Subject: Long-endurance VTOL fixed-wing drone

Hello,

We are a start-up flying coastal patrol, radio relay and ship-to-shore cargo. We need a drone that lifts off upright from a work boat and cruises on a wing. The first five must be with our crews next season, then about 60 a year.

Take-off mass is capped at 50 kg. We want up to 12 kg of payload, carried to a ship 20 km out and back. With a 2 kg relay set it should stay up for 4 hours, and cover at least 80 km in each hour. Allow one minute of hover for each take-off and each landing, and 3 g in gusts. The boats carry petrol and a small 230 V supply.

Deck space allows a span of 4.2 m and a length of 2.4 m with everything turning. Taken apart for our van, no piece may be longer than 2 m. Two people should rig it in 15 minutes with hand tools.

Our payload pods exist already. They hang from four M5 screws on an 80 x 64 mm pattern, 80 along the aircraft, and reach 140 mm below their mounting face. We also need a steadied day and thermal camera that turns all round and looks from the horizon to straight down. Expect salt air and showers.

We aim at €40,000 per aircraft, and €30,000 for all tooling. A small plastics and light-metal workshop will build it. It has no lay-up room for composites, and no budget for hardened moulds.

Regards,
Operations

The designer's answer:

**Four hours aloft, two minutes on the rotors**

I start with energy. At 50 kg and 100 km/h, with drag a ninth of the weight (my assumption), the wing needs 490/9 × 27.8 = 1.5 kW, or 2.3 kW at the propeller shaft. Four hours is 9.2 kWh. Lithium packs hold about 187 Wh/kg, so batteries alone would weigh 49 kg, nearly the whole aircraft. Cruise therefore runs on petrol. With 0.3 kW for a generator, and 0.55 kg of fuel per kWh, the engine burns 1.4 kg an hour. A 10 litre tank holds 7.4 kg, good for about five hours.

Hover is short and needs far more power, which suits batteries. Tilting rotors would save motors, but they add loaded pivots to a first product. A tail-sitter would stand badly on a moving deck. I choose four fixed electric rotors under two booms, and a pusher engine behind the fuselage. This costs drag in cruise, but nothing tilts.

Each rotor hovers at 4.3 N m and 5,650 rpm, so 2.5 kW. The four draw about 235 A at 52 V with losses. The motors are rated at 4.5 N m for 90 s and peak at 8 N m. At 7,150 rpm they give (7,150/5,650)² = 1.6 times the weight, for 6.9 N m. Two minutes take 7.8 Ah from the 22 Ah packs, and the 500 W generator replaces that on a long flight.

The rotors are 600 mm across. Their inner tips pass 54 mm outside the 508 mm pusher disc, which turns at nearly the same station. Rotors of 800 mm would cut into it. The booms lean 8° outward, so that thrust can yaw the aircraft: 124 N × sin 8° × 0.559 m = 9.6 N m a rotor. Each rotor turns the way whose torque adds to this, so it gives 9.6 + 4.3 = 13.9 N m; turning the other way, it would leave only 5.3.

The pusher rules out a tail on the fuselage. An inverted V joins the boom ends instead, and its two surfaces do the work of elevator and rudder.

**A wing that comes apart at the booms**

A one-piece wing would be 3.8 m long, and wouldn't fit the van. I split it on both sides of each boom, at 562 and 666 mm from the middle. A 30 mm square aluminium joiner is fixed in the boom and plugs 250 mm into the wing on either side. Filled epoxy, cast round each joiner, leaves 0.1 mm of play, so ordinary tube tolerances don't matter. Six bolts hold wings, booms and tail. Blind-mating connectors, whose sockets float in rubber, join the wiring as the parts slide home.

At 3 g half the wing lifts 736 N. With the lift spread as the chord, and no relief from masses in the wing, the bending stresses are:

- centre spar, 35 × 2 mm, at the fuselage side: 506 N m / 2,748 mm³ = 184 MPa
- joiner, 30 × 2.5 mm, at the joint: 266 N m / 2,330 mm³ = 114 MPa
- outer spar, 20 × 2.5 mm, where it leaves its socket: 131 N m / 911 mm³ = 144 MPa

6061-T6 yields at about 240 MPa. The boom tube, 25 × 1.5 mm, sees 196 N × 575 mm = 113 N m at its saddle at full thrust, or 108 MPa.

**Skins without a lay-up room**

Carbon skins would be lighter, but this shop can't make them. The tooling budget rules out injection moulds for skins over a metre long. I let stock tubes carry the bending, and make the nineteen skins from vacuum-formed polycarbonate, 1 to 2 mm thick. Hollow moulds give a true outside. They ask for leaning walls and for a parting line at the widest point, hence the chine along the fuselage. Routed foam backs the wing and tail skins, which would buckle if left empty.

Ribs and most frames are laser-cut birch plywood: no tooling, and slots that locate one piece in the next. Awkward shapes, such as wing stubs, winglets and tail cones, are printed in nylon powder. At 60 aircraft a year that is cheaper than moulds for them. The ailerons are sawn from an aluminium profile. The ruddervators are spruce, to keep the tail light.

**Feet, pods and the keel**

Two 12 × 10 mm aluminium rails run under the batteries and the tank. They take the packs, the front landing bow and the pods' four M5 points at 80 × 64 mm. The bow is a 6 mm plate. With the whole weight on the two front feet, its section through the screw holes carries 245 N × 201 mm / 198 mm³ = 249 MPa. That is past the yield of 6061, so the bow is 7075, at about half its yield. That holds at rest only: a touchdown with the whole weight on one foot doubles it to 498 MPa, about the yield. The landing load has to be worked out, and the bow made thicker or wider to suit, before release. Its bends have a radius of six thicknesses, because this alloy cracks on tight ones. The rear leg is a 7075 plate inside a fin.

With nothing in the nose, I estimate that the empty aircraft would balance slightly too far aft until about 2 kg hangs below, and it may well fly home empty from a ship. The pods hang 680 mm behind the nose. Even if the aft limit lies at 800 mm, 46% of the mean chord, a weight at 98 mm does the same with 2 kg × 120/702 = 0.34 kg. So a steel block of 0.34 kg, sawn from 60 × 25 mm bar, is bonded to the front of the nose frame.

**Petrol beside batteries**

Petrol attacks polycarbonate. The tank is fluorinated HDPE, rotation moulded, in a drained bay that a bulkhead shuts off from the electrics. It lies under the spar, near the balance point, so burning fuel hardly shifts the trim. A magnetic key on the deck closes the lift circuit, so no open contact lies near the filler. The engine stands on silicone mounts behind an aluminium firewall, with a stainless shield 5 mm further aft.

**Small drives**

At 100 km/h the full air pressure on a whole aileron gives 473 Pa × 0.705 m × 0.0475 m × 0.024 m = 0.38 N m. The shorter and narrower ruddervators need less. Servo arm and horn are both 19 mm, so the servo's 1 N m is enough. A fifth servo opens the throttle through a cable, and a spring shuts it if the cable breaks. The engine needs about 5 N m at 5,000 rpm in cruise, against 8 N m rated. The camera ball turns on direct-drive motors of 0.2 N m in pan and 0.1 N m in tilt. A steel weight balances the lenses, so the tilt motor only has to steady them.

Motors, engine, servos, autopilot and cameras are bought. That is the quickest way to five aircraft.

**Building and servicing it**

The hull takes the engine's ring and the rear leg first, then its keel and frames, the tank, the centre spar and the deck. Gimbal, batteries, equipment tray and engine follow. Booms, wings and tail are built aside and slid on. The hatch opens with two screws, and two more free the tray above the packs. A screwed deck panel reaches the fuel pickup and the header tank. The boom shells unscrew to give access to the motors and controllers. The tank itself is built in for good.

**Against the brief**

- Span and length: met, at 3.8 m, and 2.1 m with the front rotors turning.
- Longest piece: met. A boom is 1.68 m.
- Rigging in 15 minutes: to be tested.
- 50 kg with 12 kg of payload: not shown yet. The dry budget of 33.5 kg leaves 4.5 kg for fuel, but my sum of the detailed pieces, with the nose weight, runs about 3.3 kg over that budget, so fuel may shrink to about 1.2 kg. The pieces must get lighter, or a weighed aircraft confirm that much.
- 20 km out and back: about 0.6 kg of fuel, so it fits even then; to be tested in flight.
- Four hours, and 80 km in an hour: to be tested, since both rest on my drag figure. The wing stalls near 22 m/s.
- One minute of hover: met by the packs, at 3.9 of 22 Ah. For the motors it is open even in calm air, since my estimate of 4.3 N m lies only 4% under the rated 4.5. The torque has to be measured on a stand and in wind, and a stronger motor fitted if it is higher. A delivery with four hovers takes 15.7 of the 22 Ah, before any recharging.
- 3 g: met in the wing's tubes, at 77% of yield at worst. Bonds, skins and tail are to be load tested.
- Pods: met at rest. There is 168 mm under the mounting points, which leaves 28 mm for the bow to flex. A hard landing with a pod is to be tested.
- Camera: met in travel, with endless pan and tilt from 20° up to 100° down. A pod and the landing gear hide part of the view aft. Its steadiness is to be tested.
- Salt and showers: to be tested. Skins are painted and servos sealed, but the parts list doesn't call for anodised tubes and plates yet.
- Charging from the boat's 230 V: missed. The model has no mains charger or inlet yet, and I need the supply's rating from you to choose one.
- Price, tooling and five aircraft next season: not costed or scheduled. Formed skins, stock tubes, laser-cut frames and bought units serve them, but quotes and delivery times are still needed.

Weak spots remain. The pusher clears the deck by only 26 mm, so it has to be parked level for landing. A turning blade that hits the deck would throw splinters at the crew, so the autopilot starts the engine only in the air, and begins the last descent only when the crank sensor shows the blades stopped and level. A safe landing when they won't park is missed: where the aircraft then comes down, with no more than 90 s of hover, has to be worked out. If the engine doesn't start, the aircraft must be down again within the motors' 90 s; whether a cold one starts in the time that leaves is to be tested. The nose weight rests on my estimate of the balance, and is to be checked on a weighed aircraft. Heat at the silicone mounts, the shield's grommets and the nylon engine ring must be measured on a running engine.

The model that follows has no answer yet to a pusher that won't park. I won't release it for flight without one, nor before the aircraft has been weighed.

design.py (build123d, millimetres) builds the pieces and their assembly, and ends with product, the parts list, where each made piece names the folder of its shop programs. Its other words: bodies: what moves as one, the first standing still; joins: how the copies of a body hold; joints: a tree, each at 0 in the pose drawn; loops: pins that close a linkage; couples: gears, screws, belts and cables; cables: drawn only; order: each copy with the way it comes from, and how far; show: about six seconds of the product at work; carries: the load of its use; yearly: how many are made in a year; spec: the ratings, loads, sizes and flows of such a product; drives: what moves each axis; tools: tool points with their payload; balances: it walks, flies, swims or balances. Part 1 of 5:

FILE: design.py
"""Long-endurance VTOL fixed-wing drone: four lift rotors under two booms, a pusher engine and an inverted-V tail."""

import math
from bisect import bisect
from functools import cache
from itertools import accumulate, pairwise

from build123d import *


# x runs aft from the nose, y to the right wing. Fuselage and wing sizes have z = 0 in the wing's chord plane.
RIGHT, LEFT = SIDES = (1, -1)
UPPER, LOWER = FACES = (1, -1)
INCIDENCE, WING_HEIGHT = 2, 342
BOND = 0.09  # half the bond line between two skins
FIT = 0.15  # bond line round a rib, frame or tube
SKIRT_DRAFT = 0.15  # slope of a mould's wall beyond the trim line
BREAK = 0.4  # chamfer on turned pieces
RIB, PLY = 3, 6  # plywood for ribs and shelves, and for frames
CLEAR = {2.2: 2.5, 2.5: 2.9, 2.9: 3.2, 3: 3.4, 4: 4.5, 5: 5.5, 6: 6.6}  # clearance holes, by screw
PILOT = {2.2: 1.8, 2.9: 2.3}  # pilot holes for tapping screws

HULL_WALL, DECK_WALL, ROOT_FILLET = 2, 1.4, 14
BODY_LENGTH, HATCH_END, HATCH_GAP, CHINE_RISE = 1116, 540, 0.5, 9.5
TOP_LEAN, HULL_LEAN = 0.25, 0.16  # slope of the sides at the chine
BODY = [  # x, half width, top, belly, fullness above and below
    (0, 3, -88, -93, 2, 2), (3, 8, -82, -98, 2, 2), (10, 15, -74, -104, 2, 2), (30, 29, -61, -116, 2.1, 2),
    (70, 51, -40, -134, 2.2, 2.1), (130, 76, -16, -155, 2.2, 2.3), (200, 95, 3, -171, 2.2, 2.6), (290, 111, 21, -180, 2.2, 2.9),
    (400, 122, 36, -180, 2.2, 3.2), (540, 128, 49, -176, 2.2, 3.3), (700, 130, 57, -169, 2.1, 3.3), (860, 126, 58, -162, 2.1, 3.3),
    (980, 116, 53, -151, 2.2, 3.1), (1060, 102, 45, -140, 2.2, 2.9), (1120, 85, 34, -128, 2.2, 2.7), (1135, 80, 30, -124, 2.2, 2.7)]
LATCH_X, LATCH_Y, CUP_D, CUP_RIM, CUP_SHANK, CUP_DEPTH, CUP_SEAT = 133, 65, 20, 1.2, 13.8, 5, (10, 3.2)
PEG_Y, PEG_Z, PEG_D = 60, 31, 5  # the hatch's rear pegs
SILL, RIM_W, SEAL_W, SEAL_T, SEAL_GAP = 6, 8, 6, 3, 2  # the hatch's seat: foam tape, and the gap that it is squeezed into
BOW_FACE = HATCH_END - SEAL_GAP - PLY
SERVICE, SERVICE_X, SERVICE_T, LEDGE, GASKET_T = (150, 120), 913, 2.4, 12, 0.6  # flush panel over the fuel fittings
ARMING_X, ARMING_POLE, POLE_D, POLE_LENGTH = 571, 13, 13, 12
FILLER_X, FILLER_D, SWITCH_X, SWITCH_D, ANTENNA_X, STEM_D = 626, 20, 759, 19, 947, 12
PITOT_X, PITOT_Z, MAST_D, RANGER_X = 54, -134, 8, 297
DECK_SCREWS = [(1082, 70), (1074, 90)]
DRAINS, DRAIN_D = [(385, 0), (560, 0), (790, 0), (1021, 30)], 6  # one at the bottom of each bay
AIR_OUTLETS, AIR_OUTLET_D, BREATHER_AT = (470, 492, 514), 14, (790, 200)  # of the electrics' bay, and of the tank under the right wing

# Frames by their front faces, and what they carry
NOSE_FRAME, BATTERY_FRAME, BULKHEAD, REAR_FRAME = 112, 260, HATCH_END, 1003
SHELF_Z, TAB_W = -99, 40
NOSE_WEIGHT, NOSE_WEIGHT_Z = (60, 25, 29), -106  # 0.34 kg of steel ahead of the nose frame, under the pitot's hoses
RAIL_Y, RAIL_W, RAIL_H, RAIL_TOP, RAIL_END = 32, 12, 10, -145, 815
PAYLOAD_X, SPACER_D, PAYLOAD_SPACER = (640, 720), 12, 20  # M5 points, 80 x 64, just ahead of the balance point
PACK, PACK_X, STRAP_X, STRAP_W, STRAP_T = (206, 71, 91), 370, (320, 455), 25, 1.2
PACK_PAD = (60, 22, 1)  # on each pack's front end, between it and the power unit's screws
PACK_END, PACK_Y, PACK_PLUG, PACK_PLUG_Z = PACK_X + PACK[0] / 2, PACK[1] / 2 + 1, (34, 16, 14), -70  # each pack has a socket in its rear end
STOP_X, STOP = PACK_END + 1, (120, 20)
BACKUP, BACKUP_X, BACKUP_PAD, BACKUP_STRAP_W, PAN_LEAD_Y = (34, 76, 54), 163, 6, 16, 52  # its pad keeps it well above the gimbal's screws
POST_X, POST_H, TRAY_X, TRAY_HALF = 503, 110, (BATTERY_FRAME + PLY + FIT, 511), 88
TONGUE_W, UPSTAND_W = 20, 140  # the tray's tongues, and the part of the battery frame whose two notches take them
TONGUE_Y = (UPSTAND_W - TONGUE_W) / 2
FLOOR_TOP = RAIL_TOP + RIB
TRAY_TOP = FLOOR_TOP + POST_H + RIB
AUTOPILOT, AUTOPILOT_X, RADIO, RADIO_AT = (76, 44, 24), 322, (62, 38, 16), (335, -60)
BOARD, BOARD_X, BOARD_HOLES, BOARD_HOLE, BOARD_SPACER, SENSOR_LEAD = (104, 100, 1.6), 424, (96, 92), 3.2, 10, (496, 0)
UNIT_SCREWS, EAR, EAR_T = 36, 10, 4  # pitch of the two screws under a boxed unit; the ears of one that is screwed from above
POWER_UNIT, POWER_UNIT_Z, ENGINE_UNIT, ENGINE_UNIT_Z, PUMP, PUMP_Z = (130, 50, 36), -67, (64, 36, 26), -40, (48, 22, 31), -84
FUSES, FUSES_Z, LIFT_SWITCH, LIFT_SWITCH_Z, CHARGE_FUSE, CHARGE_FUSE_AT = (120, 50, 28), -61, (140, 36, 24), -114, (44, 14, 14), (92, -70)
HEADER, HEADER_Z = (100, 40, 42), 12
# Each lead has a hole of its own in a frame: y, z and the lead's diameter. Fuel-proof sealant closes them round the tank's bay
LIFT_LANES, LEAST_HOLE = [(34 + 7 * k, -4, 4.5) for k in range(4)], 4.5
LANES = {
    BATTERY_FRAME: {"generator": (-88, -58, 6), "charge plus": (88, -58, 3), "charge minus": (-88, -68, 3), RIGHT: (88, -77, 3), LEFT: (-88, -77, 3)},
    BULKHEAD: {"generator": (-98, -4, 6), "engine": (-30, 12, 5), "antenna": (-20, 12, 3), "key": (0, 12, 3), RIGHT: (80, 14, 6), LEFT: (-80, 14, 6),
               **{(s, k): (s * y, z, d) for s in SIDES for k, (y, z, d) in enumerate(LIFT_LANES)}},
    REAR_FRAME: {"generator": (-80, 8, 6), "engine": (-70, 8, 5), "switch": (-62, 24, 3), "sender": (62, 24, 3), "petrol": (45, HEADER_Z, 6)}}

# Tank, 10 litres, fluorinated so that petrol doesn't seep through it
TANK_WALL, TANK_TOP, TANK_BILGE, TANK_EDGE, PAD = 3, -13, 48, 12, 2.5
TANK = [(549, 110, 78, RAIL_TOP + PAD), (790, 110, 78, RAIL_TOP + PAD), (1000, 102, 70, -135)]  # x, half width above and below, bottom
DOME_X, DOME_HALF, DOME_TOP, TANK_BORE, PAD_X = (600, 724), 68, 30, 25, (562, 790)
PICKUP_AT, VENT_AT, CLUNK_AT, CLUNK, BEAD = (880, 30), (695, 25), (740, 0), (17, 14), 0.4
END_PAD, END_PADS = (120, 12, 3), [(BULKHEAD + PLY, -81), (TANK[-1][0], -62)]
FLANGE = 1.5  # of a grommet

# Landing gear
BOW_X, BOW_TOP, BOW_T, BOW_R, BOW_CHORD, BOW_SCREWS = 421, -181, 6, 36, 44, 12
BOW_SHOULDER, BOW_SLOPE, TRACK = 60, 38.5, 466
BOW_BREAK = 0.3  # its long edges are broken so far after bending
FOOT_X, FIN_FOOT_X, TENON, SHOE_H, SOLE, SOLE_T = 402, 1060, 20, 8, (55, 14), 4
FIN_TOP, FIN_ROOT, FIN_TIP, FIN_THICK = -128, (934, 1081), (1035, 1088), (21, 12)
STRUT_RAKE, STRUT_W, STRUT_BELLY, STRUT_BOLT, STRUT_TOP = 8, 32, 175, 203, 218  # inside the fin; its heights start at the shoe
KEEL_TOP, KEEL_HALF, STRUT_ACCESS, GEAR_FRAME_T = -98, 12, 16, 6
RAIL_BRIDGE = 2.4  # of the gear frame over each rail; it stays under the battery floor's top, clear of the packs
SENSOR_LEAD_Z, LEAD_GROMMET = -161, (8, 4.5)  # where the rangefinder's lead passes the gear frame

# Engine. Its own sizes start on the crank's axis, at the mounting face
RING_X, COLLAR_END, FIREWALL_T, FIREWALL_SCREWS = 1066, 1121, 3, [(34, -98), (28, 17)]
SHIELD_GAP, SHIELD_T, RING_NUT = 5, 0.5, (7, 10, 12, 1.5)  # the nuts' sleeve and flange
CRANK_Z, MOUNT_R, MOUNT_H, HUB_FACE = -44, 80 / math.sqrt(2), 20, 126  # four M6 on an 80 square, on its corner
CYLINDER_X, STAGGER, DECK_Y, HEAD_Y, PORT_Z, SILENCER_Y, SILENCER_Z, INTAKE_X, THROTTLE_Z = 42, 5, 38, 102, 33, 59, 56, 24, 48
BARREL_D, FINS = 50, (56, 31, 41)  # round a bore of 44, with a stroke of 33; the fins' width, and their reach above and below the barrel's axis
SILENCER_X, SILENCER_D, OUTLET_X, OUTLET_D, OUTLET_H = (-51, 40), 40, -41, 16, 92  # from the exhaust port
GROMMETS, GROMMET_D = [(22, 0), (37, -77)], 14  # the upper pair lies between the silencers
# The throttle's servo stands in the fuselage, and pulls the butterfly open through a Bowden cable; the throttle body's own spring shuts it
THROTTLE_SHAFT, THROTTLE_ARM, THROTTLE_OPEN, BRACKET, BRACKET_Z, BOWDEN_X, BOWDEN_Y, BOWDEN_Z = (1030, 20), 12, 80, (56,), 10, 1072, GROMMETS[0][0], (9, -6)

# Propellers: hub diameter and thickness, screws, their circle and size, pitch; blade stations as radius, chord, thickness
LIFT_ROTOR = (40, 12, 4, 23, 4, 250), [(12, 28, 9), (35, 36, 8), (75, 60, 6), (130, 56, 5), (210, 42, 3.5), (275, 27, 2.2), (300, 14, 1.2)]
PUSHER = (50, 20, 6, 34, 5, 457), [(15, 28, 15), (45, 24, 10), (100, 32, 6.5), (165, 33, 4.5), (230, 23, 2.6), (254, 13, 1.2)]
HUB_PILOT, CLAMP_T, PUSHER_PARKED = 10, 3, 4

# Wing: NACA 2414
WING_NOSE, NOSE_SWEEP, WING_TAIL, TAIL_SWEEP = 594, 3.6, 1040, 4
WING_FOIL, EDGE = (0.14, 0.02), 1.6  # thickness and camber; thickness of the trailing edge
WING_WALL, STUB_IN, STUB_OUT, TIP_Y = 1.0, 562, 666, 1720
ROOT_BLEND = [  # y, leading edge drawn forward, trailing edge drawn aft, swell of the section
    (45, 44, 31, 1.14), (100, 46, 27, 1.04), (122, 42, 18, 1.0), (138, 22, 9, 1.0), (160, 8, 3, 1.0), (215, 0, 0, 1.0), (STUB_IN + 20, 0, 0, 1.0)]
WINGLET = [  # y, rise, leading edge set back, trailing edge set back
    (TIP_Y + FIT, 0, 0, 0), (1760, 0, 2, 0), (1795, 2, 9, -1), (1825, 8, 25, -4), (1850, 17, 52, -5), (1872, 29, 92, -3), (1888, 39, 142, 0), (1900, 49, 191, 4)]
LIGHT_X, LIGHT_Y, LIGHT_D = 711, 1778, 40
COMPASS_AT, COMPASS = (832, 1752), (24, 14)  # one under each tip, far from the lift current
# Its spars, ribs and field joints
SPAR_X, SPAR_Z, SPAR, SPAR_WALL, JOINER, JOINER_WALL, ENGAGED, NOSE_LENGTH = 755, 7, 35, 2, 30, 2.5, 250, 30
LINER, LINER_PLAY = 50, 0.1  # two bands of filled epoxy in each socket, cast round its own waxed joiner
OUTER_SPAR, OUTER_SPAR_WALL, OUTER_SPAR_Z, OUTER_SPAR_END, SPIGOT = 20, 2.5, 4.5, 1740, 14
OUTER_SPAR_X = SPAR_X + SPAR / 2 + FIT + OUTER_SPAR / 2
CENTRE_RIB, COLLAR_Y = 230, 920
CORE_NOSE, CHANNEL_R = 4, 5.5  # how far behind the leading edge a foam core starts, and the corners of its channels
POCKET_W, CORE_WEB, BACKING = 40, 5, 3  # the widest pocket in a core, the web between two, and the least foam behind the skin
CORE_BAYS = {"centre": (232, 388, 546), "outer": (674, 738, 910, 936, 1205, 1350, 1530, 1704), "tail": ()}
DOWEL_X, DOWEL_D, DOWEL_LENGTH, POWER_X, SIGNAL_X, TIP_LANE_X, LANE_Z = 900, 8, 36, 690, 850, 816, 5
POWER_PLUG, SIGNAL_PLUG, TAIL_PLUG, PLUG_BODY = (44, 16), (26, 10), (16, 8), 12
FLOAT, PLUG_LEAD_IN = 2, 1  # the soft rubber surround that lets a socket follow its plug, and the chamfer on each of them
JOINER_ENDS = (STUB_IN - ENGAGED, STUB_OUT + ENGAGED)
JOINER_BOLTS, BOLT_ACCESS = (JOINER_ENDS[0] + NOSE_LENGTH / 2, JOINER_ENDS[1] - NOSE_LENGTH / 2), 12

# Booms: z = 0 on the axis of the boom tube. Each is rolled outward. In hover the leaning thrust yaws the aircraft: 9.6 N m a rotor, and its torque adds 4.3
BOOM_Y, BOOM_Z, BOOM_ROLL, BOOM_WALL, BOOM_LEAN = 614, 314, 8, 1.4, 0.04
MOTOR_X, SKIRT_R, SKIRT_TOP, SKIRT_END, SKIRT_FLARE = (165, 1283), 40, -20, -53, 0.6
STUB_FRONT, STUB_REAR, CONE_X, VENT_X, VENT_Z = 626, 1002, 1655, (1414, 1448), -3
VENT_COVER, VENT_COVER_X = (64, 26, 1), 1428  # round the outboard vent
BOOM = [  # x, bottom, top, half width, fullness
    (82, -30, -24, 3, 2), (85, -35, -19, 8, 2), (93, -41, -13, 15, 2), (118, -48, -1, 31, 2.1), (165, -51, 12, 44, 2.3),
    (210, -50, 19, 38, 2.6), (260, -50, 21, 28, 3), (320, -50, 23, 26, 3.4), (375, -43, 26, 25, 3.5), (440, -31, 28, 24, 3.5),
    (520, -30, 31, 24, 3.5), (630, -33, 31, 24, 3.5), (820, -35, 31, 24, 3.5), (1000, -38, 28, 24, 3.5), (1120, -42, 26, 25, 3.5),
    (1195, -45, 26, 26, 3.4), (1243, -47, 29, 39, 3.1), (1283, -47, 33, 47, 3), (1323, -46, 30, 39, 3.1), (1375, -43, 27, 26, 3.4),
    (1450, -41, 27, 25, 3.5), (1540, -31, 27, 24, 3.3), (1600, -28, 27, 24, 3), (1680, -33, 26, 24, 2.7), (1780, -38, 26, 24, 2.4),
    (1880, -35, 27, 24, 2.2), (1928, -31, 27, 23, 2.1), (1950, -23, 19, 16, 2), (1959, -13, 9, 9, 2), (1962, -5, 1, 3, 2)]
# Inside the booms
TUBE, TUBE_WALL, TUBE_X, PRINT_WALL, END_WALL = 25, 1.5, (196, 1752), 2, 5
TAIL_BOLT_X, TAIL_BOLT_SEAT, TAIL_PLUG_Z, DUCT = TUBE_X[1] - NOSE_LENGTH / 2, 18, -21, (20, 10)
FORMERS = (272, 450, STUB_FRONT - FIT - RIB, STUB_REAR + FIT, 1150, 1545, CONE_X - FIT - RIB)
MOTOR_D, MOTOR_H, MOTOR_CIRCLE, PLATE_T, PLATE_BOLTS = 72, 41, 50, 5, (47, 75)  # motor base: four M4 on a 50 circle
ESC, ESC_X, ESC_SCREWS = (84, 32, 17), 172, 60  # behind its motor
MOTOR_TOP, SLEEVE_D, SLEEVE_LENGTH = -TUBE / 2 - PLATE_T, 8, TUBE - TUBE_WALL
# The shells are screwed to posts through the tube, and come off for the motors and controllers: x, z and length
SHELL_POSTS, SHELL_POST_D, SHELL_SEAT = [(296, -7, 50), (590, -3, 45), (1015, -4, 45), (1176, -7, 48), (1620, -2, 45)], 6, BOOM_WALL + 0.25
POD_SCREW, POD_VENTS, POD_VENT_Y, POD_VENT_Z, POD_VENT_D = (120, -14), (230, 250, 300, 325, 350, 375), 10, (-56, -36), 8  # ahead of the front motor, and behind it and under its controller

# Tail: NACA 0012; y runs down a panel from the apex
APEX_Z, TAIL_SLOPE, APEX_R = 656, 30, 70
PANEL_NOSE, PANEL_SWEEP, PANEL_TAIL, TAIL_FOIL = 1771, 8.5, 1910, (0.12, 0)
TAIL_WALL, PANEL_TOP, PANEL_ROOT, PANEL_END, PANEL_SCREW_X = 1.0, 115, 635, 700, 1854
CONE_WALL, APEX_WALL, SOLID_EDGE = 1.4, 1.2, 18  # of the printed ends, and how much of their trailing edge is solid
TAIL_SPAR_X, TAIL_SPAR_D, TAIL_SPAR_WALL, TAIL_SPAR_Y, TAIL_LANE_X = 1783, 12, 1, (65, 690), 1816

# Control surfaces: length, nose radius, chord behind the hinge, and the horn's place from the middle
AILERON, AILERON_Y, HINGE_Z, DROOP, AILERON_TRAVEL = (705, 7.5, 47.5, -40), 1364, 2.7, 3.2, 20
RUDDERVATOR, RUDDERVATOR_TRAVEL = (PANEL_ROOT - PANEL_TOP - 0.5, 5.3, 38, 20), 25
SURFACE_WALL, END_CAP, END_PLAY, SHROUD, SPAR_GAP, PIN_D, PIN_LENGTH = 1.1, 1.5, 0.4, 0.66, 2, 3, 24
PIN_PLAY, BUSH_D, PIVOT_THREAD, PIVOT_WAY = 0.3, 6.5, (4, 16), (4.4, 140)  # the outer pin is a screw, so that a surface comes off
# The third hinge, at the horn: a pin in the horn's knuckle lies in a fork on the rear spar, which is open aft
NOTCH_DEPTH, NOTCH_W, NOTCH_R, KNUCKLE_GAP, KNUCKLE_TONGUE = 7, PIN_LENGTH + 2 * FIT, 3, (5, 11), 8  # the gap: its end behind the hinge, and its width
HINGE_FORK_W, HINGE_FORK_TIP, HINGE_FORK_TENON, HINGE_FORK_FLOAT = 8, 3, 4, 1.2  # the pin floats fore and aft as the panel bends
# Servos, 36 x 15, from their output shafts, and their parallel linkages
SERVO_X, SERVO_Y, SERVO_T, LUG_X, LUG_Y = (-27, 9), (6, 37), 15, (-30.5, 12.5), (12, 14.5)
ARM, LINK, BALL_W, HORN_T, BAY_X, BAY_Y, COVER_T = 19, 45, 6, 5, (-36, 18), (-10, 39), 1.2
COVER_RIM, COVER_SCREW_X, COVER_BOSS = (6, 9), (-24, 12), (9, 8)  # the cover's overlap along x and y, its screws, and their bosses behind the skin

# Camera ball; its own sizes start at its centre
BALL_X, BALL_Z, BALL_R, WELL, WELL_X = 190, -209, 63, (120, 104), 198
DAY_LENS, THERMAL_LENS = (44, -10, -70), (24, 30, -59)  # barrel, height, front
# Inside it
BALL_WALL, HEAD_HALF, LID_X, FORK, YOKE_Z, LID_SCREWS = 2, 36, 26, (37, 43), (72, 76), [(30, 36), (-30, -36)]
PAN_MOTOR, PAN_CIRCLE, TILT_MOTOR, TILT_CIRCLE, SLIP_RING_D = (50, 20), 32, (44, 12), 30, 12.5
DAMPER_SQUARE, DAMPER_H, GIMBAL_PLATE_T, CAMERA_HALF, CAMERA_SCREWS = 60, 12, 2, 20, [(-30, -20), (-30, 4)]
BEARING_BORE, BEARING_D, BEARING_W, BEARING_SEAT = 12, 21, 5, 21.04  # bearing 6801, bonded in; the axle floats in it
AXLE_D, AXLE_LENGTH, AXLE_COLLAR, AXLE_BORE, AXLE_SCREW_Y = BEARING_BORE - 0.04, FORK[1] - FORK[0] + TILT_MOTOR[1], (14.4, 1.5), 8, -29.5
CAP_SCREW_X, CAP_POST_Y, CAP_SEAT_Y = 32, 48, 50.5
WEIGHT_D, WEIGHT_T, WEIGHT_X, WEIGHT_Z = 42, 12, 50, 5  # balances the lenses about the tilt axis

# Every screw in a metal thread has a locking patch or thread locker, which the screws' names don't say
SCREWS = {
    "Latch screw": "ISO7380 M4x10", "Deck screw": "TAPPING 2.9x9.5", "Fin screw": "ISO4762 M5x25", "Gear screw": "ISO7380 M5x40",
    "Unit screw": "ISO10642 M4x12", "Tray screw": "ISO7380 M4x10", "Box screw": "ISO7380 M3x8", "Board screw": "ISO7380 M3x6",
    "Service screw": "ISO10642 M3x8", "Firewall screw": "ISO4762 M5x20", "Mount screw": "ISO4762 M6x10", "Pusher bolt": "ISO4762 M5x35",
    "Joiner bolt": "ISO4762 M6x16", "Tail bolt": "ISO4762 M5x16", "Motor screw": "ISO4762 M4x10", "Plate bolt": "ISO7380 M5x40",
    "Controller screw": "ISO7380 M3x6", "Rotor screw": "ISO4762 M4x22", "Servo screw": "TAPPING 2.2x9.5", "Link screw": "ISO7380 M3x10",
    "Panel screw": "TAPPING 2.2x6.5", "Gimbal screw": "ISO7380 M3x6", "Pan screw": "ISO7380 M3x8", "Tilt screw": "ISO7380 M2.5x6",
    "Camera screw": "ISO7380 M3x16", "Pod screw": "TAPPING 2.9x9.5", "Lid screw": "TAPPING 2.9x9.5", "Ear screw": "TAPPING 2.9x9.5",
    "Shell screw": "ISO7380 M3x8", "Cover screw": "TAPPING 2.2x9.5", "Cap screw": "TAPPING 2.2x9.5", "Axle screw": "TAPPING 2.2x9.5",
    "Weight screw": "TAPPING 2.9x19"}
WASHER, SUNK_HEAD = (10, 5.3, 1), {3: (6.72, 1.86), 4: (8.96, 2.48)}  # ISO 7089 M5, and the heads of ISO 10642


def tan(angle):
    return math.tan(math.radians(angle))


LOW, HIGH = (Align.CENTER, Align.CENTER, Align.MIN), (Align.CENTER, Align.CENTER, Align.MAX)
CUT, KEEP, FAR = Mode.SUBTRACT, Mode.INTERSECT, 2500
X, Y, Z = Vector(1, 0, 0), Vector(0, 1, 0), Vector(0, 0, 1)


def slab(x=(-FAR, FAR), y=(-FAR, FAR), z=(-FAR, FAR)):
    """A box between limits; a direction that is left out has none."""
    x, y, z = sorted(x), sorted(y), sorted(z)
    return Solid.make_box(x[1] - x[0], y[1] - y[0], z[1] - z[0], Plane((x[0], y[0], z[0])))


def rod(d, start, end):
    """A cylinder from one point to another."""
    way = Vector(end) - Vector(start)
    return Solid.make_cylinder(d / 2, way.length, Plane(start, z_dir=way))


def facing(origin, way, x=X):
    """A place whose z points the given way, and whose x lies as near to x as it can."""
    way = Vector(way).normalized()
    return Location(Plane(origin, x_dir=x - way * x.dot(way), z_dir=way))


def circle_of(diameter, count=4, start=45):
    """Evenly spaced places on a circle."""
    return [Rot(0, 0, start + 360 * k / count) * Pos(diameter / 2, 0, 0) for k in range(count)]


def handed(part, side):
    """The right-hand piece, or its mirror image."""
    with BuildPart() as piece:
        add(part)
        if side == LEFT:
            mirror(about=Plane.XZ, mode=Mode.REPLACE)
    return piece.part


# Sculpted bodies are lofted through grids: lists of sections, each a list of points
def eased(rows, step):
    """Rows at even steps, on curves that pass through the given ones and never overshoot them."""
    steps = [math.hypot(b[0] - a[0], max(abs(v - u) for u, v in zip(a[1:], b[1:]))) for a, b in zip(rows, rows[1:])]
    rates = [[(v - u) / h for u, v in zip(a, b)] for a, b, h in zip(rows, rows[1:], steps)]
    slopes = [rates[0], *([2 * p * q / (p + q) if p * q > 0 else 0 for p, q in zip(a, b)] for a, b in zip(rates, rates[1:])), rates[-1]]
    run, count, out = [0, *accumulate(steps)], round(sum(steps) / step), []
    for i in range(count + 1):
        s = run[-1] * i / count
        k = min(bisect(run, s) - 1, len(steps) - 1)
        t, h = (s - run[k]) / steps[k], steps[k]
        out.append([(1 + 2 * t) * (1 - t) ** 2 * a + t * (1 - t) ** 2 * h * p + t * t * (3 - 2 * t) * b + t * t * (t - 1) * h * q
                    for a, b, p, q in zip(rows[k], rows[k + 1], slopes[k], slopes[k + 1])])
    return out


def arch(x, y0, y1, base, crown, n, lean, count=12):
    """Half a section at x, from y0 over the crown to y1. n: 2 an ellipse, 4 nearly square; its sides lean in from the base."""
    middle, half, fine = (y0 + y1) / 2, (y1 - y0) / 2, []
    lean = min(lean * abs(crown - base), 0.4 * half)
    for k in range(401):
        t = math.pi * k / 400
        r = math.sin(t) ** (2 / n) if 0 < k < 400 else 0
        fine.append(complex(middle - (half - lean * r) * math.copysign(abs(math.cos(t)) ** (2 / n), math.cos(t)), base + (crown - base) * r))
    run = [0, *accumulate(abs(b - a) for a, b in zip(fine, fine[1:]))]
    spots = [(bisect(run, s := run[-1] * k / count) - 1, s) for k in range(1, count)]
    even = [fine[0], *(fine[i] + (fine[i + 1] - fine[i]) * (s - run[i]) / (run[i + 1] - run[i]) for i, s in spots), fine[-1]]
    return [Vector(x, p.real, p.imag) for p in even]


def ordinate(x, nose, tail, foil, face):
    """Height of a NACA four-digit section at x; face is 1 above and -1 below."""
    (thick, camber), chord = foil, tail - nose
    u = min(max((x - nose) / chord, 0), 1)
    half = 5 * thick * (0.2969 * u ** 0.5 - 0.126 * u - 0.3516 * u ** 2 + 0.2843 * u ** 3 - 0.1036 * u ** 4)
    line = camber * (1 - ((u - 0.4) / (0.4 if u < 0.4 else 0.6)) ** 2)
    return chord * (line + face * half) + face * u * EDGE / 2


def aerofoil(y, nose, tail, foil, face, rise=0, count=12):
    """One face of a section, from the leading to the trailing edge."""
    return [Vector(x := nose + (tail - nose) * (k / count) ** 2, y, rise + ordinate(x, nose, tail, foil, face)) for k in range(count + 1)]


def inset(grid, depth):
    """The grid moved inward by depth. Its first and last sections stay flat."""
    def way(line, k):
        if len(line) == 2:
            return line[1] - line[0]
        return line[1] * 4 - line[0] * 3 - line[2] if k == 0 else line[k] * 3 - line[k - 1] * 4 + line[k - 2] if k == len(line) - 1 else line[k + 1] - line[k - 1]

    normals = [[way(row, j).cross(way([r[j] for r in grid], i)).normalized() for j in range(len(row))] for i, row in enumerate(grid)]
    row, j = grid[len(grid) // 2], len(grid[0]) // 2
    sign = math.copysign(depth, normals[len(grid) // 2][j].dot((row[0] + row[-1]) / 2 - row[j]))
    out = [[p + n * sign for p, n in zip(row, ways)] for row, ways in zip(grid, normals)]
    for i in (0, -1):
        across = (grid[i][j] - grid[i][0]).cross(grid[i][-1] - grid[i][0]).normalized()
        out[i] = [p + across * (out[i][j] - p).dot(across) for p in out[i]]
    return out


def curve(points):
    return Edge.make_spline(points, parameters=list(range(len(points))))


def half_body(grid, floor):
    """The solid under a grid of half sections, with a drafted skirt that runs on to z = floor."""
    wires = []
    for row in grid:
        out = Vector((row[-1] - row[0]).X, (row[-1] - row[0]).Y, 0).normalized() * SKIRT_DRAFT
        feet = [Vector(p.X, p.Y, floor) + out * (way * abs(floor - p.Z)) for p, way in ((row[-1], 1), (row[0], -1))]
        wires.append(Wire([curve(row), Edge.make_line(row[-1], feet[0]), Edge.make_line(*feet), Edge.make_line(feet[1], row[0])]))
    return Solid.make_loft(wires, ruled=len(grid) == 2)


def ring(one, other):
    """The closed section between two half sections."""
    ends = [Edge.make_line(a, b) for a, b in ((one[-1], other[-1]), (other[0], one[0])) if (a - b).length > 0.01]
    return Wire([curve(one), *ends[:1], curve(other[::-1]), *ends[1:]])


def whole_body(sections):
    """The solid through pairs of half sections."""
    return Solid.make_loft([ring(*pair) for pair in sections], ruled=len(sections) == 2)


def chine(x):
    """Height of the fuselage's widest line, which eases into the chord plane at the hatch's end."""
    return -25 * tan(CHINE_RISE) * math.log1p(math.exp((HATCH_END - x) / 25))


@cache
def body_grid(face):
    """The fuselage above (1) or below (-1) the chine; each starts a little beyond it."""
    past, lean = (0.6, TOP_LEAN) if face > 0 else (3.5, HULL_LEAN)
    rows = eased(BODY, 7)
    rows = [r for k, r in enumerate(rows) if k in (0, 1, 2, 4, 7, 11, 16, len(rows) - 1) or 16 < k < len(rows) - 4 and k % 7 == 1]
    return [arch(x, -w - lean * past, w + lean * past, chine(x) - face * past, top if face > 0 else belly, above if face > 0 else below, lean)
            for x, w, top, belly, above, below in rows]


def wing_edges(y):
    return WING_NOSE + abs(y) * tan(NOSE_SWEEP), WING_TAIL - abs(y) * tan(TAIL_SWEEP)


def tail_edges(y):
    return PANEL_NOSE - abs(y) * tan(PANEL_SWEEP), PANEL_TAIL


@cache
def root_grid(face):
    """The right centre wing, flaring into the fuselage."""
    return [aerofoil(y, wing_edges(y)[0] - ahead, wing_edges(y)[1] + aft, [v * swell for v in WING_FOIL], face) for y, ahead, aft, swell in eased(ROOT_BLEND, 16)]


@cache
def sunk(grid, face, depth):
    return inset(grid(face), depth) if depth else grid(face)


def cut_across(grid, x):
    """The half section of a grid at x."""
    row = []
    for line in zip(*grid):
        i = min(bisect([p.X for p in line], x), len(line) - 2)
        near = line[i - 2:i + 2]
        row.append(sum((p * math.prod((x - q.X) / (p.X - q.X) for q in near if q is not p) for p in near), Vector()))
    return row


def flat_section(grid, x, thick):
    """The largest half section, as (y, z), that a flat plate from x to x + thick can have."""
    front, rear = cut_across(grid, x), cut_across(grid, x + thick)
    middle, up = (front[0].Y + front[-1].Y) / 2, front[len(front) // 2].Z - front[0].Z
    return [Vector(min(p.Y, q.Y, key=lambda y: abs(y - middle)), min(p.Z, q.Z, key=lambda z: z * up)) for p, q in zip(front, rear)]


def closed(points):
    return Face(Wire([curve(points), Edge.make_line(points[-1], points[0])]))


@cache
def on_body(face, x, y):
    """A place on the fuselage's outside; its z points outward."""
    def point(u, v):
        return curve(cut_across(body_grid(face), u)).closest_points(Edge.make_line((u, v, -FAR), (u, v, FAR)))[0]

    return facing(point(x, y), (point(x + 1, y) - point(x - 1, y)).cross(point(x, y + 0.5) - point(x, y - 0.5)) * face)


def half_width(x, z, depth):
    """Half the fuselage's width at (x, z), so far under its outside."""
    section = cut_across(sunk(body_grid, UPPER if z > chine(x) else LOWER, depth), x)
    return curve(section).closest_points(Edge.make_line((x, 0, z), (x, FAR, z)))[0].Y


@cache
def centre_body(face, depth=0):
    """Fuselage and centre wing above or below the chine, depth under their outside."""
    with BuildPart() as body:
        add(fuselage := half_body(sunk(body_grid, face, depth), -face * (50 + 2 * depth)))
        add(wing := half_body(sunk(root_grid, face, depth), -face * (40 + 2 * depth)))
        if face == UPPER:
            add(wing.mirror(Plane.XZ))
        else:
            add(slab(y=(0, FAR), z=(-FAR, 0.5 if depth else 1)), mode=KEEP)
            fillet([e for e in body.edges() if 400 < e.length < 600 and 90 < (e @ 0.5).Y < 150 and (e @ 0.5).Z < -5], ROOT_FILLET + depth)
            if depth:  # the hollow's fillet ends at the trailing edge
                add(Pos(WING_TAIL + 19, 100, 0) * Rot(0, 0, 27) * slab((0, 100), (-70, 34), (-16, 9)) - Pos(0, -0.1, 0) * fuselage, mode=CUT)
            mirror(about=Plane.XZ)
    return body.part


def body_slice(x0, x1, above, below):
    """The fuselage from x0 to x1, so far under its outside above and below the chine."""
    with BuildPart() as piece:
        for face, depth in ((UPPER, above), (LOWER, below)):
            grid = [cut_across(sunk(body_grid, face, depth), x0 + (x1 - x0) * k / 3) for k in range(4)]
            add(half_body(grid, -face * 20) & slab(z=(0, face * FAR)))
    return piece.part


def panel_body(edges, foil, y0, y1, face, depth=0):
    """One half of a straight panel, a little longer than from y0 to y1."""
    grid = [aerofoil(y, *edges(y), foil, face) for y in (y0 - 15 - depth, y1 + 15 + depth)]
    return half_body(inset(grid, depth) if depth else grid, -face * (40 + 2 * depth))


def foil_faces(y, edges, foil, rise=0):
    return [aerofoil(y, *edges, foil, face, rise) for face in (1, -1)]


def core_height(x, edges, foil, face, depth):
    """Height of a section at x, depth under its outside."""
    slope = ordinate(x + 0.5, *edges, foil, face) - ordinate(x - 0.5, *edges, foil, face)
    return ordinate(x, *edges, foil, face) - face * depth * math.hypot(1, slope)


def core_faces(y, edges, foil, depth, x0, x1, rise=0):
    """The part of a section from x0 to x1, depth under its outside."""
    places = [x0 + (x1 - x0) * (k + k * k / 6) / 36 for k in range(13)]
    return [[Vector(x, y, rise + core_height(x, edges, foil, face, depth)) for x in places] for face in FACES]


def panel_core(edges, foil, span, depth, behind, ahead):
    """The inside of a straight panel, from so far behind its leading edge to so far ahead of its trailing edge."""
    return whole_body([core_faces(y, edges(y), foil, depth, edges(y)[0] + behind, edges(y)[1] - ahead) for y in span])


def on_panel(edges, foil, x, y, face=UPPER):
    """A place on a face of a right-hand panel; its z points outward."""
    height = lambda u: ordinate(u, *edges(y), foil, face)
    return facing((x, y, height(x)), Vector(height(x - 0.5) - height(x + 0.5), 0, 1) * face)


def on_side(seat, side):
    """Such a place on the right or the left panel."""
    return Pos(0, (side - 1) * seat.position.Y, 0) * seat


SIDEWAYS = Rot(90, 0, 0)  # turns a half body with its crown along z into the left half of a boom


@cache
def boom_rows():
    rows = eased(BOOM, 5)
    return [r for k, r in enumerate(rows) if min(k, len(rows) - 1 - k) in (0, 1, 2, 4, 7, 11) or 11 < k < len(rows) - 15 and k % 4 == 3]


def boom_grid(x0, x1, face=1):
    return [arch(x, z0, z1, 0, face * w, n, BOOM_LEAN) for x, z0, z1, w, n in boom_rows() if x0 - 42 < x < x1 + 42]


def boom_half(x0, x1, depth=0, floor=-20):
    """The left half of a boom from x0 to x1, with the skirt round its motor."""
    x = min(MOTOR_X, key=lambda m: abs(m - (x0 + x1) / 2))
    levels = [(z, SKIRT_R + SKIRT_FLARE * (z - SKIRT_END) - depth * math.hypot(1, SKIRT_FLARE)) for z in (SKIRT_TOP - depth, SKIRT_END - 12 - depth)]
    skirt = [arch(-z, -length, length, 0, SKIRT_R - depth, 2, BOOM_LEAN) for z, length in levels]
    grid = inset(boom_grid(x0, x1), depth) if depth else boom_grid(x0, x1)
    return SIDEWAYS * half_body(grid, floor - 2 * depth).fuse(Pos(x, 0, 0) * Rot(0, 0, -90) * half_body(skirt, floor - 1 - 2 * depth))


def boom_body(x0, x1, depth=0):
    """A boom from a little before x0 to a little after x1."""
    rows = [r for r in boom_rows() if x0 - 30 < r[0] < x1 + 30 and r[3] > 4 * depth]
    return SIDEWAYS * whole_body([[arch(x, z0 + depth, z1 - depth, 0, face * (w - depth), n, BOOM_LEAN) for face in (1, -1)] for x, z0, z1, w, n in rows])


def hinge_x(y):
    return wing_edges(y)[1] - AILERON[2]


def floor_z(x):
    return (x - SPAR_X) * tan(INCIDENCE) - WING_HEIGHT / math.cos(math.radians(INCIDENCE))


# The frames that the pieces are placed in
AIRFRAME = Pos(SPAR_X, 0, WING_HEIGHT) * Rot(0, INCIDENCE, 0) * Pos(-SPAR_X, 0, 0)
BOOMS = {s: Pos(0, s * BOOM_Y, BOOM_Z) * Rot(-s * BOOM_ROLL, 0, 0) for s in SIDES}
PANELS = {s: Pos(0, 0, APEX_Z) * Rot(-s * TAIL_SLOPE, 0, 0) for s in SIDES}
MOTORS = [BOOMS[s] * Pos(x, 0, MOTOR_TOP) for s in SIDES for x in MOTOR_X]
ROTORS = [place * Pos(0, 0, -MOTOR_H) for place in MOTORS]
ENGINE_X = COLLAR_END + FIREWALL_T + MOUNT_H
ENGINE = AIRFRAME * Pos(ENGINE_X, 0, CRANK_Z)
PUSHER_HUB = ENGINE * Pos(HUB_FACE, 0, 0) * Rot(PUSHER_PARKED, 0, 0) * Rot(0, -90, 0)
THROTTLE = ENGINE * Pos(INTAKE_X, 0, THROTTLE_Z)
THROTTLE_SERVO = facing((THROTTLE_SHAFT[0], BOWDEN_Y + HORN_T / 2, THROTTLE_SHAFT[1]), X, Z)  # in AIRFRAME
SHUT = Rot(0, -THROTTLE_OPEN / 2, 0)  # how the servo's arm and the butterfly's lever lean
THROTTLE_ARM_PLACE = AIRFRAME * Pos(THROTTLE_SERVO.position) * SHUT * Rot(0, 0, 180)
FIN_SOLE = floor_z(FIN_FOOT_X) + SOLE_T
STRUT = Pos(FIN_FOOT_X, 0, FIN_SOLE + SHOE_H) * Rot(0, -STRUT_RAKE, 0)  # in AIRFRAME
BALL = AIRFRAME * Pos(BALL_X, 0, BALL_Z)
TRAY = AIRFRAME * Pos(0, 0, TRAY_TOP)
CHINE = Pos(HATCH_END, 0, 0) * Rot(0, -CHINE_RISE, 0) * Pos(-HATCH_END, 0, 0)  # the hatch's rim, in AIRFRAME

# Middles of the hinge lines, in AIRFRAME and in PANELS
AILERON_HINGE = {s: Pos(hinge_x(AILERON_Y), s * AILERON_Y, HINGE_Z) * Rot(0, 0, s * TAIL_SWEEP) * Rot(0, DROOP, 0) for s in SIDES}
TAIL_HINGE = {s: Pos(PANEL_TAIL - RUDDERVATOR[2], s * (PANEL_TOP + PANEL_ROOT) / 2, 0) for s in SIDES}
# The four controls: hinge, surface, the servo's shaft, and the way along the hinge that its case lies
CONTROLS = [(hinge, surface, hinge * Pos(-LINK, s * surface[3], 0), hand) for hinge, surface, s, hand in
            [*((AIRFRAME * AILERON_HINGE[s], AILERON, s, -s) for s in SIDES), *((PANELS[s] * TAIL_HINGE[s], RUDDERVATOR, s, s) for s in SIDES)]]
HORNS = [shaft * Pos(LINK, hand * HORN_T / 2, 0) for _, _, shaft, hand in CONTROLS]
SERVOS = [*(shaft * Rot(90 - 90 * hand, 0, 0) for _, _, shaft, hand in CONTROLS), AIRFRAME * THROTTLE_SERVO]

# Seats of screws and fittings, in AIRFRAME or in the frame of their unit
LATCHES = [on_body(UPPER, LATCH_X, s * LATCH_Y) for s in SIDES]
DECK_SEATS = [on_body(UPPER, x, s * y) for x, y in DECK_SCREWS for s in SIDES]
ARMING, SWITCH, ANTENNA = (on_body(UPPER, x, 0) for x in (ARMING_X, SWITCH_X, ANTENNA_X))
PITOT, RANGER = on_body(LOWER, PITOT_X, 0), on_body(LOWER, RANGER_X, 0)
GEAR_POINTS = [(BOW_X + k * BOW_SCREWS, s * RAIL_Y) for k in (-1, 1) for s in SIDES]
PAYLOAD_POINTS = [(x, s * RAIL_Y) for x in PAYLOAD_X for s in SIDES]
POSTS = [(POST_X, s * RAIL_Y) for s in SIDES]
BOX_SCREWS = [(RADIO_AT[0] + k * UNIT_SCREWS / 2, RADIO_AT[1]) for k in (-1, 1)]
BOARD_POSTS = [(BOARD_X + k * BOARD_HOLES[0] / 2, s * BOARD_HOLES[1] / 2) for k in (-1, 1) for s in SIDES]
POWER_UNIT_SCREWS = [(s * UNIT_SCREWS / 2, POWER_UNIT_Z) for s in SIDES]
EARED = {  # the units that are screwed to a frame by two ears: place and size
    "controller": (facing((REAR_FRAME + PLY, 0, ENGINE_UNIT_Z), X, Y), ENGINE_UNIT), "pump": (facing((REAR_FRAME + PLY, 0, PUMP_Z), X, Y), PUMP),
    "bracket": (facing((REAR_FRAME + PLY, 0, BRACKET_Z), X, Y), BRACKET), "header": (facing((REAR_FRAME, 0, HEADER_Z), -X, Y), HEADER),
    "fuses": (facing((BULKHEAD, 0, FUSES_Z), -X, Y), FUSES), "switch": (facing((BULKHEAD, 0, LIFT_SWITCH_Z), -X, Y), LIFT_SWITCH),
    "charge": (facing((BULKHEAD, *CHARGE_FUSE_AT), -X, Z), CHARGE_FUSE)}
EAR_SEATS = [place * Pos(k * (size[0] + EAR) / 2, 0, EAR_T) for place, size in EARED.values() for k in (-1, 1)]
SERVICE_SEATS = [on_body(UPPER, SERVICE_X + k * (SERVICE[0] / 2 - LEDGE), s * (SERVICE[1] - LEDGE) / 2) for k in (-1, 0, 1) for s in SIDES]
FIN_BOLT = STRUT * facing((0, KEEL_HALF, STRUT_BOLT), Y)
RING_SCREWS = [(s * y, z) for y, z in FIREWALL_SCREWS for s in SIDES]
MOUNTS = [(0, MOUNT_R), (MOUNT_R, 0), (0, -MOUNT_R), (-MOUNT_R, 0)]
DAMPERS = [(k * DAMPER_SQUARE / 2, s * DAMPER_SQUARE / 2) for k in (-1, 1) for s in SIDES]
PANEL_SEATS = [on_panel(tail_edges, TAIL_FOIL, PANEL_SCREW_X, y) for y in (PANEL_TOP + SPIGOT / 2, PANEL_ROOT - SPIGOT / 2)]
SPAR_FRAMES = (SPAR_X - SPAR / 2 - FIT - PLY, SPAR_X + SPAR / 2 + FIT)
GIMBAL_PLATE_Z = YOKE_Z[1] + PAN_MOTOR[1]
GIMBAL_SEATS = [*(Pos(0, 0, GIMBAL_PLATE_Z + GIMBAL_PLATE_T) * hole for hole in circle_of(PAN_CIRCLE, start=0)),
                *(facing((x, y, z), way) for z, way in ((GIMBAL_PLATE_Z, -Z), (SHELF_Z + RIB - BALL_Z, Z)) for x, y in DAMPERS)]


# Fuselage
def skin_holes(face):
    """The round holes in the hull or deck: place and diameter."""
    if face == UPPER:
        return [*((ARMING * Pos(k * ARMING_POLE, 0, 0), POLE_D + 0.5) for k in (-1, 1)), (SWITCH, SWITCH_D + 0.5),
                (Pos(on_body(UPPER, FILLER_X, 0).position), TANK_BORE), *((seat, CLEAR[2.9]) for seat in DECK_SEATS)]
    below = lambda x, y: facing(on_body(LOWER, x, y).position, -Z)
    under_wing = lambda x, y: facing((x, y, ordinate(x, *wing_edges(y), WING_FOIL, LOWER)), -Z)
    x, _, z = FIN_BOLT.position
    return [(PITOT, MAST_D + 0.1), (RANGER, STEM_D + 0.3), *((below(x, y), SPACER_D + 0.3) for x, y in GEAR_POINTS + PAYLOAD_POINTS),
            (on_body(LOWER, x, half_width(x, z - 0.7, 0)), STRUT_ACCESS), *((under_wing(SPAR_X, s * JOINER_BOLTS[0]), BOLT_ACCESS) for s in SIDES),
            *((below(x, y), DRAIN_D) for x, y in DRAINS), *((below(x, 0), AIR_OUTLET_D) for x in AIR_OUTLETS), (under_wing(*BREATHER_AT), 5.2)]


def drills(holes, reach=6):
    return [place * rod(d, (0, 0, -reach), (0, 0, reach)) for place, d in holes]


def gimbal_well():
    with BuildSketch(Plane.XY.offset(SHELF_Z)) as well:
        with Locations((WELL_X, 0)):
            SlotOverall(*WELL)
    return well.sketch


def strut_slot():
    with BuildSketch(Plane.XY.offset(KEEL_TOP)) as slot:
        with Locations(((STRUT * Pos(0, 0, STRUT_BELLY + 3)).position.X, 0)):
            SlotOverall(STRUT_W + 7, BOW_T + 1)
    return slot.sketch


def service_outline(margin=0):
    with BuildSketch() as outline:
        with Locations((SERVICE_X, 0)):
            RectangleRounded(SERVICE[0] + 2 * margin, SERVICE[1] + 2 * margin, LEDGE + 3 + margin)
    return outline.sketch


@cache
def make_hull():
    with BuildPart() as hull:
        add(centre_body(LOWER))
        add(slab((-9, BODY_LENGTH), (-STUB_IN, STUB_IN), (-FAR, -BOND)), mode=KEEP)
        add(CHINE * slab(z=(-BOND, FAR)), mode=CUT)
        add(centre_body(LOWER, HULL_WALL), mode=CUT)
        extrude(gimbal_well(), amount=BALL_Z - SHELF_Z, mode=CUT)
        extrude(strut_slot(), amount=-80, mode=CUT)
        add(drills(skin_holes(LOWER)), mode=CUT)
    return hull.part


@cache
def make_deck():
    with BuildPart() as deck:
        add(centre_body(UPPER))
        add(slab((HATCH_END, BODY_LENGTH), (-STUB_IN, STUB_IN), (BOND, FAR)), mode=KEEP)
        add(centre_body(UPPER, DECK_WALL), mode=CUT)
        extrude(service_outline(), amount=80, mode=CUT)
        add(drills(skin_holes(UPPER)), mode=CUT)
    return deck.part


def deck_layer(top, bottom, outside, inside=None):
    """What lies between two depths under the deck, and between two margins round the service panel."""
    def under(depth):
        grid = [cut_across(sunk(body_grid, UPPER, depth), SERVICE_X + k * SERVICE[0] / 6) for k in range(-4, 5)]
        return half_body(grid, -20 - depth)

    with BuildPart() as layer:
        extrude(service_outline(outside), amount=80)
        if inside is not None:
            extrude(service_outline(inside), amount=80, mode=CUT)
        add(under(top), mode=KEEP)
        add(under(bottom), mode=CUT)
    return layer.part


@cache
def make_service_panel():
    """Opens the way to the tank's fittings, the header tank and the deck's switch; it carries the antenna"""
    with BuildPart() as panel:
        add(deck_layer(0, SERVICE_T, -0.3))
        add(drills([(ANTENNA, STEM_D + 0.3)]), mode=CUT)
        with Locations(SERVICE_SEATS):
            CounterSinkHole(CLEAR[3] / 2, SUNK_HEAD[3][0] / 2, 6, counter_sink_angle=90)
    return panel.part


@cache
def make_service_gasket():
    with BuildPart() as gasket:
        add(deck_layer(SERVICE_T, SERVICE_T + GASKET_T, -0.3, -LEDGE))
        add(drills((seat, CLEAR[3]) for seat in SERVICE_SEATS), mode=CUT)
    return gasket.part


@cache
def make_service_frame():
    """Bonded under the deck"""
    ledge = SERVICE_T + GASKET_T
    with BuildPart() as frame:
        add(deck_layer(DECK_WALL + FIT, ledge + 5, 9, -LEDGE))
        add(deck_layer(1, ledge, 0), mode=CUT)
        add([seat * rod(8, (0, 0, -ledge - 1), (0, 0, -ledge - 7)) for seat in SERVICE_SEATS])
        add([seat * rod(4, (0, 0, 0), (0, 0, -ledge - 6)) for seat in SERVICE_SEATS], mode=CUT)
    return frame.part


def hatch_body(depth=0):
    return CHINE.inverse() * half_body(sunk(body_grid, UPPER, depth), -110 - 2 * depth)

@cache
def make_hatch():
    """It lies on its rim, z = 0."""
    with BuildPart() as hatch:
        add(hatch_body())
        add(CHINE.inverse() * slab(x=(-9, HATCH_END - HATCH_GAP)), mode=KEEP)
        add(slab(z=(BOND, FAR)), mode=KEEP)
        add(hatch_body(DECK_WALL), mode=CUT)
        add(drills((CHINE.inverse() * place, CUP_SHANK + 0.2) for place in LATCHES), mode=CUT)
    return hatch.part


@cache
def rim_line(nose, *levels):
    """Half of the largest outline along the hatch's rim that fits at each level: a height over the rim, and a depth under the outside."""
    places = [10, 20, 35, 55, 80, 110, 150, *range(200, HATCH_END, 50), HATCH_END + 4]
    width = lambda x, height, depth: half_width((spot := (CHINE * Pos(x, 0, height)).position).X, spot.Z, depth)
    return [Vector(nose, 0), *(Vector(x, min(width(x, *level) for level in levels)) for x in places)]


def rim_face(line, margin=0):
    """The face inside such a line."""
    half = line if not margin else [line[0] + X * 1.6 * margin, *(p - Y * margin for p in line[1 + (margin > 2):])]
    points = [*(Vector(p.X, -p.Y) for p in half[:0:-1]), *half]
    return Face(Wire([Edge.make_spline(points), Edge.make_line(points[-1], points[0])]))


def hatch_line():
    return rim_line(3, (SILL / 2 + SEAL_GAP + RIB, DECK_WALL + FIT))


def rim_strip(outside, inside, end, thick):
    with BuildPart() as strip:
        with BuildSketch():
            add(outside)
            add(rim_face(hatch_line(), inside), mode=CUT)
            split(bisect_by=Plane.YZ.offset(end), keep=Keep.BOTTOM)
        extrude(amount=thick, dir=Z)
    return strip.part


@cache
def make_sill():
    """Half of it stands above the hull's rim: the hatch laps over it, and it carries the seal"""
    return rim_strip(rim_face(rim_line(0, (-SILL / 2, HULL_WALL + 0.1), (SILL / 2, DECK_WALL + 0.2))), RIM_W, HATCH_END - 0.7, SILL)


@cache
def make_hatch_rim():
    """Keeps the hatch's edge straight, and presses on the seal"""
    return rim_strip(rim_face(hatch_line()), RIM_W, BOW_FACE + 0.4, RIB)


@cache
def make_sill_seal():
    return rim_strip(rim_face(hatch_line(), 1), 1 + SEAL_W, HATCH_END, SEAL_T)


@cache
def make_bow_seal():
    """On the bulkhead, under the hatch's rear edge."""
    with BuildPart() as seal:
        with BuildSketch(Plane.YZ.offset(BULKHEAD)):
            for depth, mode in ((DECK_WALL + 0.6, Mode.ADD), (DECK_WALL + 0.6 + SEAL_W, CUT)):
                add(closed(flat_section(sunk(body_grid, UPPER, depth), BULKHEAD - SEAL_T, 0)), mode=mode)
            Rectangle(FAR, 2 * (SILL / 2 + SEAL_T), mode=CUT)
        extrude(amount=SEAL_T, dir=-X)
    return seal.part


@cache
def make_latch_cup():
    with BuildPart() as cup:
        Cylinder(CUP_D / 2, CUP_RIM, align=LOW)
        chamfer(cup.edges().sort_by(Axis.Z)[-1], 2 * BREAK)
        Cylinder(CUP_SHANK / 2, CUP_DEPTH, align=HIGH)
        chamfer(cup.edges().sort_by(Axis.Z)[0], BREAK)
        with Locations((0, 0, CUP_RIM)):
            CounterBoreHole(CLEAR[4] / 2, CUP_SEAT[0] / 2, CUP_SEAT[1])
    return cup.part


@cache
def make_latch_bridge():
    """Carries the inserts that the two latch screws go into"""
    face = NOSE_FRAME + PLY + FIT
    ends = [(place * Pos(0, 0, -22)).position for place in LATCHES]
    with BuildPart() as bridge:
        add(slab((face, face + 4), (-44, 44), (SHELF_Z + 8, ends[0].Z + 3)))
        add(slab((face, ends[0].X + 3), (ends[1].Y, ends[0].Y), (ends[0].Z - 2, ends[0].Z + 3)))
        for place in LATCHES:
            with Locations(place * Pos(0, 0, -CUP_DEPTH)):
                Cylinder(6, 20, align=HIGH)
                Cylinder(2.5, 10, align=HIGH, mode=CUT)
        add(rod(16, (face - 1, 0, SHELF_Z + 12), (face + 5, 0, SHELF_Z + 12)), mode=CUT)
    return bridge.part


def body_outline(x, thick, faces=FACES, fitted=True):
    """The outline of a plate across the fuselage: inside the skins, or flush with their outside."""
    with BuildSketch() as outline:
        for face in faces:
            depth = ((DECK_WALL if face == UPPER else HULL_WALL) + FIT) * fitted
            edge = chine(x) - SILL / 2 - 0.2 if faces == (LOWER,) else 0
            add(closed(flat_section(sunk(body_grid, face, depth), x, thick)) & Pos(0, edge + face * FAR / 2) * Face.make_rect(FAR, FAR))
    return outline.sketch


def tank_section(above, below, bottom, depth=0, top=TANK_TOP):
    with BuildSketch() as section:
        Polygon((-below, bottom), (below, bottom), (above, top), (-above, top), align=None)
        fillet(section.vertices().group_by(Axis.Y)[0], TANK_BILGE)
        fillet(section.vertices().group_by(Axis.Y)[-1], TANK_EDGE + 2)
        if depth:
            offset(amount=-depth)
    return section.sketch


def ear_pilots(x):
    return [(seat.position.Y, seat.position.Z) for seat in EAR_SEATS if abs(seat.position.X - x) < 2 * PLY]


@cache
def make_frame(x):
    """The plywood frame whose front face is at x"""
    with BuildPart() as frame:
        with BuildSketch(Plane.YZ.offset(x)):
            add(body_outline(x, PLY, FACES if x in (BULKHEAD, REAR_FRAME) else (LOWER,)))
            if x in SPAR_FRAMES:  # a cradle for the tank, with two arms that are bonded to the spar
                with Locations((0, SPAR_Z)):
                    Rectangle(340, SPAR)
                add(tank_section(*TANK[0][1:], depth=-1), mode=CUT)
                with Locations((0, TANK_TOP)):
                    Rectangle(2 * TANK[0][1] - 3, 40, mode=CUT)
                    Rectangle(2 * TANK[0][1] - 3, FAR, align=(Align.CENTER, Align.MIN), mode=CUT)
            if x == BATTERY_FRAME:  # it rises to take the tray's tongues
                with Locations((0, TRAY_TOP + 8)):
                    RectangleRounded(UPSTAND_W, 52, 5, align=(Align.CENTER, Align.MAX))
                with Locations([(s * TONGUE_Y, TRAY_TOP - RIB / 2) for s in SIDES]):
                    Rectangle(TONGUE_W + 4 * FIT, RIB + 2 * FIT, mode=CUT)
            if x in (NOSE_FRAME, BATTERY_FRAME):
                with Locations((0, SHELF_Z - FIT)):
                    Rectangle(TAB_W + 2 * FIT, 1.5 * RIB, align=(Align.CENTER, Align.MIN), mode=CUT)
            if BATTERY_FRAME <= x < RAIL_END:
                with Locations([(s * RAIL_Y, RAIL_TOP - RAIL_H / 2) for s in SIDES]):
                    Rectangle(RAIL_W + 2 * FIT, RAIL_H + 2 * FIT, mode=CUT)
                    if x in SPAR_FRAMES:  # open above, for the tank's pads
                        Rectangle(RAIL_W + 2 * FIT, RAIL_H, align=(Align.CENTER, Align.MIN), mode=CUT)
            windows = {NOSE_FRAME: [(-87, 20, 10), (-121, 56, 22)], BATTERY_FRAME: [(-122, 120, 26)]}
            for z, width, height in windows.get(x, []):
                with Locations((0, z)):
                    SlotOverall(width, height, mode=CUT)
            holes = [*(((y, z), max(d + 0.5, LEAST_HOLE)) for y, z, d in LANES.get(x, {}).values()), *[((s * PEG_Y, PEG_Z), PEG_D + 0.4) for s in SIDES if x == BULKHEAD],
                     *((at, PILOT[2.9]) for at in ear_pilots(x))]
            for at, d in holes:
                with Locations(at):
                    Circle(d / 2, mode=CUT)
        extrude(amount=PLY)
        if x == BATTERY_FRAME:  # the power unit's screws lie flush, facing the packs
            with Locations([facing((x + PLY, y, z), X, Y) for y, z in POWER_UNIT_SCREWS]):
                CounterSinkHole(CLEAR[4] / 2, SUNK_HEAD[4][0] / 2, counter_sink_angle=90)
    return frame.part


@cache
def make_hatch_bow():
    """Stiffens the hatch's rear edge and carries its pegs"""
    with BuildPart() as bow:
        with BuildSketch(Plane.YZ.offset(BOW_FACE)):
            add(body_outline(BOW_FACE, PLY, (UPPER,)))
            Rectangle(FAR, 2 * (SILL / 2 + SEAL_GAP), mode=CUT)
            Rectangle(FAR, FAR, align=(Align.CENTER, Align.MAX), mode=CUT)
            Ellipse(104, 29, mode=CUT)
            with Locations([(s * PEG_Y, PEG_Z) for s in SIDES]):
                Circle(PEG_D / 2 + 0.05, mode=CUT)
        extrude(amount=PLY)
    return bow.part


@cache
def make_nose_shelf():
    """The gimbal hangs under it, and the backup battery is strapped on it"""
    front, rear = NOSE_FRAME + PLY + FIT, BATTERY_FRAME - FIT
    with BuildPart() as shelf:
        with BuildSketch():
            Polygon((front, -56), (rear, -88), (rear, 88), (front, 56), align=None)
            with Locations(((front + rear) / 2, 0)):
                Rectangle(rear - front + 2 * PLY, TAB_W)
            with Locations((BALL_X, 0)):  # for the slip ring's leads and the strap
                RectangleRounded(2 * (BALL_X - BACKUP_X) - BACKUP[0], BACKUP_STRAP_W + 5, 2, mode=CUT)
            with Locations((BACKUP_X - BACKUP[0] / 2 - 1.5, 0)):
                SlotOverall(BACKUP_STRAP_W + 5, 3, rotation=90, mode=CUT)
            with Locations((BALL_X, PAN_LEAD_Y)):
                Circle(6, mode=CUT)
            with Locations([(BALL_X + x, y) for x, y in DAMPERS]):
                Circle(CLEAR[3] / 2, mode=CUT)
        extrude(amount=RIB)
    return shelf.part


@cache
def make_nose_weight():
    """Bonded to the nose frame; it balances the aircraft when no payload hangs below"""
    with BuildPart() as weight:
        Box(*NOSE_WEIGHT, align=HIGH)
        chamfer(weight.edges(), BREAK)
    return weight.part


@cache
def make_rail():
    """The keel: it carries the batteries, the tank, the landing bow and the payload"""
    with BuildPart() as rail:
        add(slab((BATTERY_FRAME, RAIL_END), (-RAIL_W / 2, RAIL_W / 2), (-RAIL_H, 0)))
        with Locations([(x, 0) for x, y in GEAR_POINTS + PAYLOAD_POINTS if y > 0]):
            Hole(5 / 2)
        with Locations((POST_X, 0)):
            Hole(4 / 2)
    return rail.part


GEAR_SPACER = RAIL_TOP - RAIL_H - BOW_TOP


@cache
def make_spacer(length, across=SPACER_D):
    with BuildPart() as spacer:
        Cylinder(across / 2, length, align=HIGH)
        chamfer(spacer.edges().filter_by(GeomType.CIRCLE), BREAK)
        Hole(CLEAR[5] / 2)
    return spacer.part
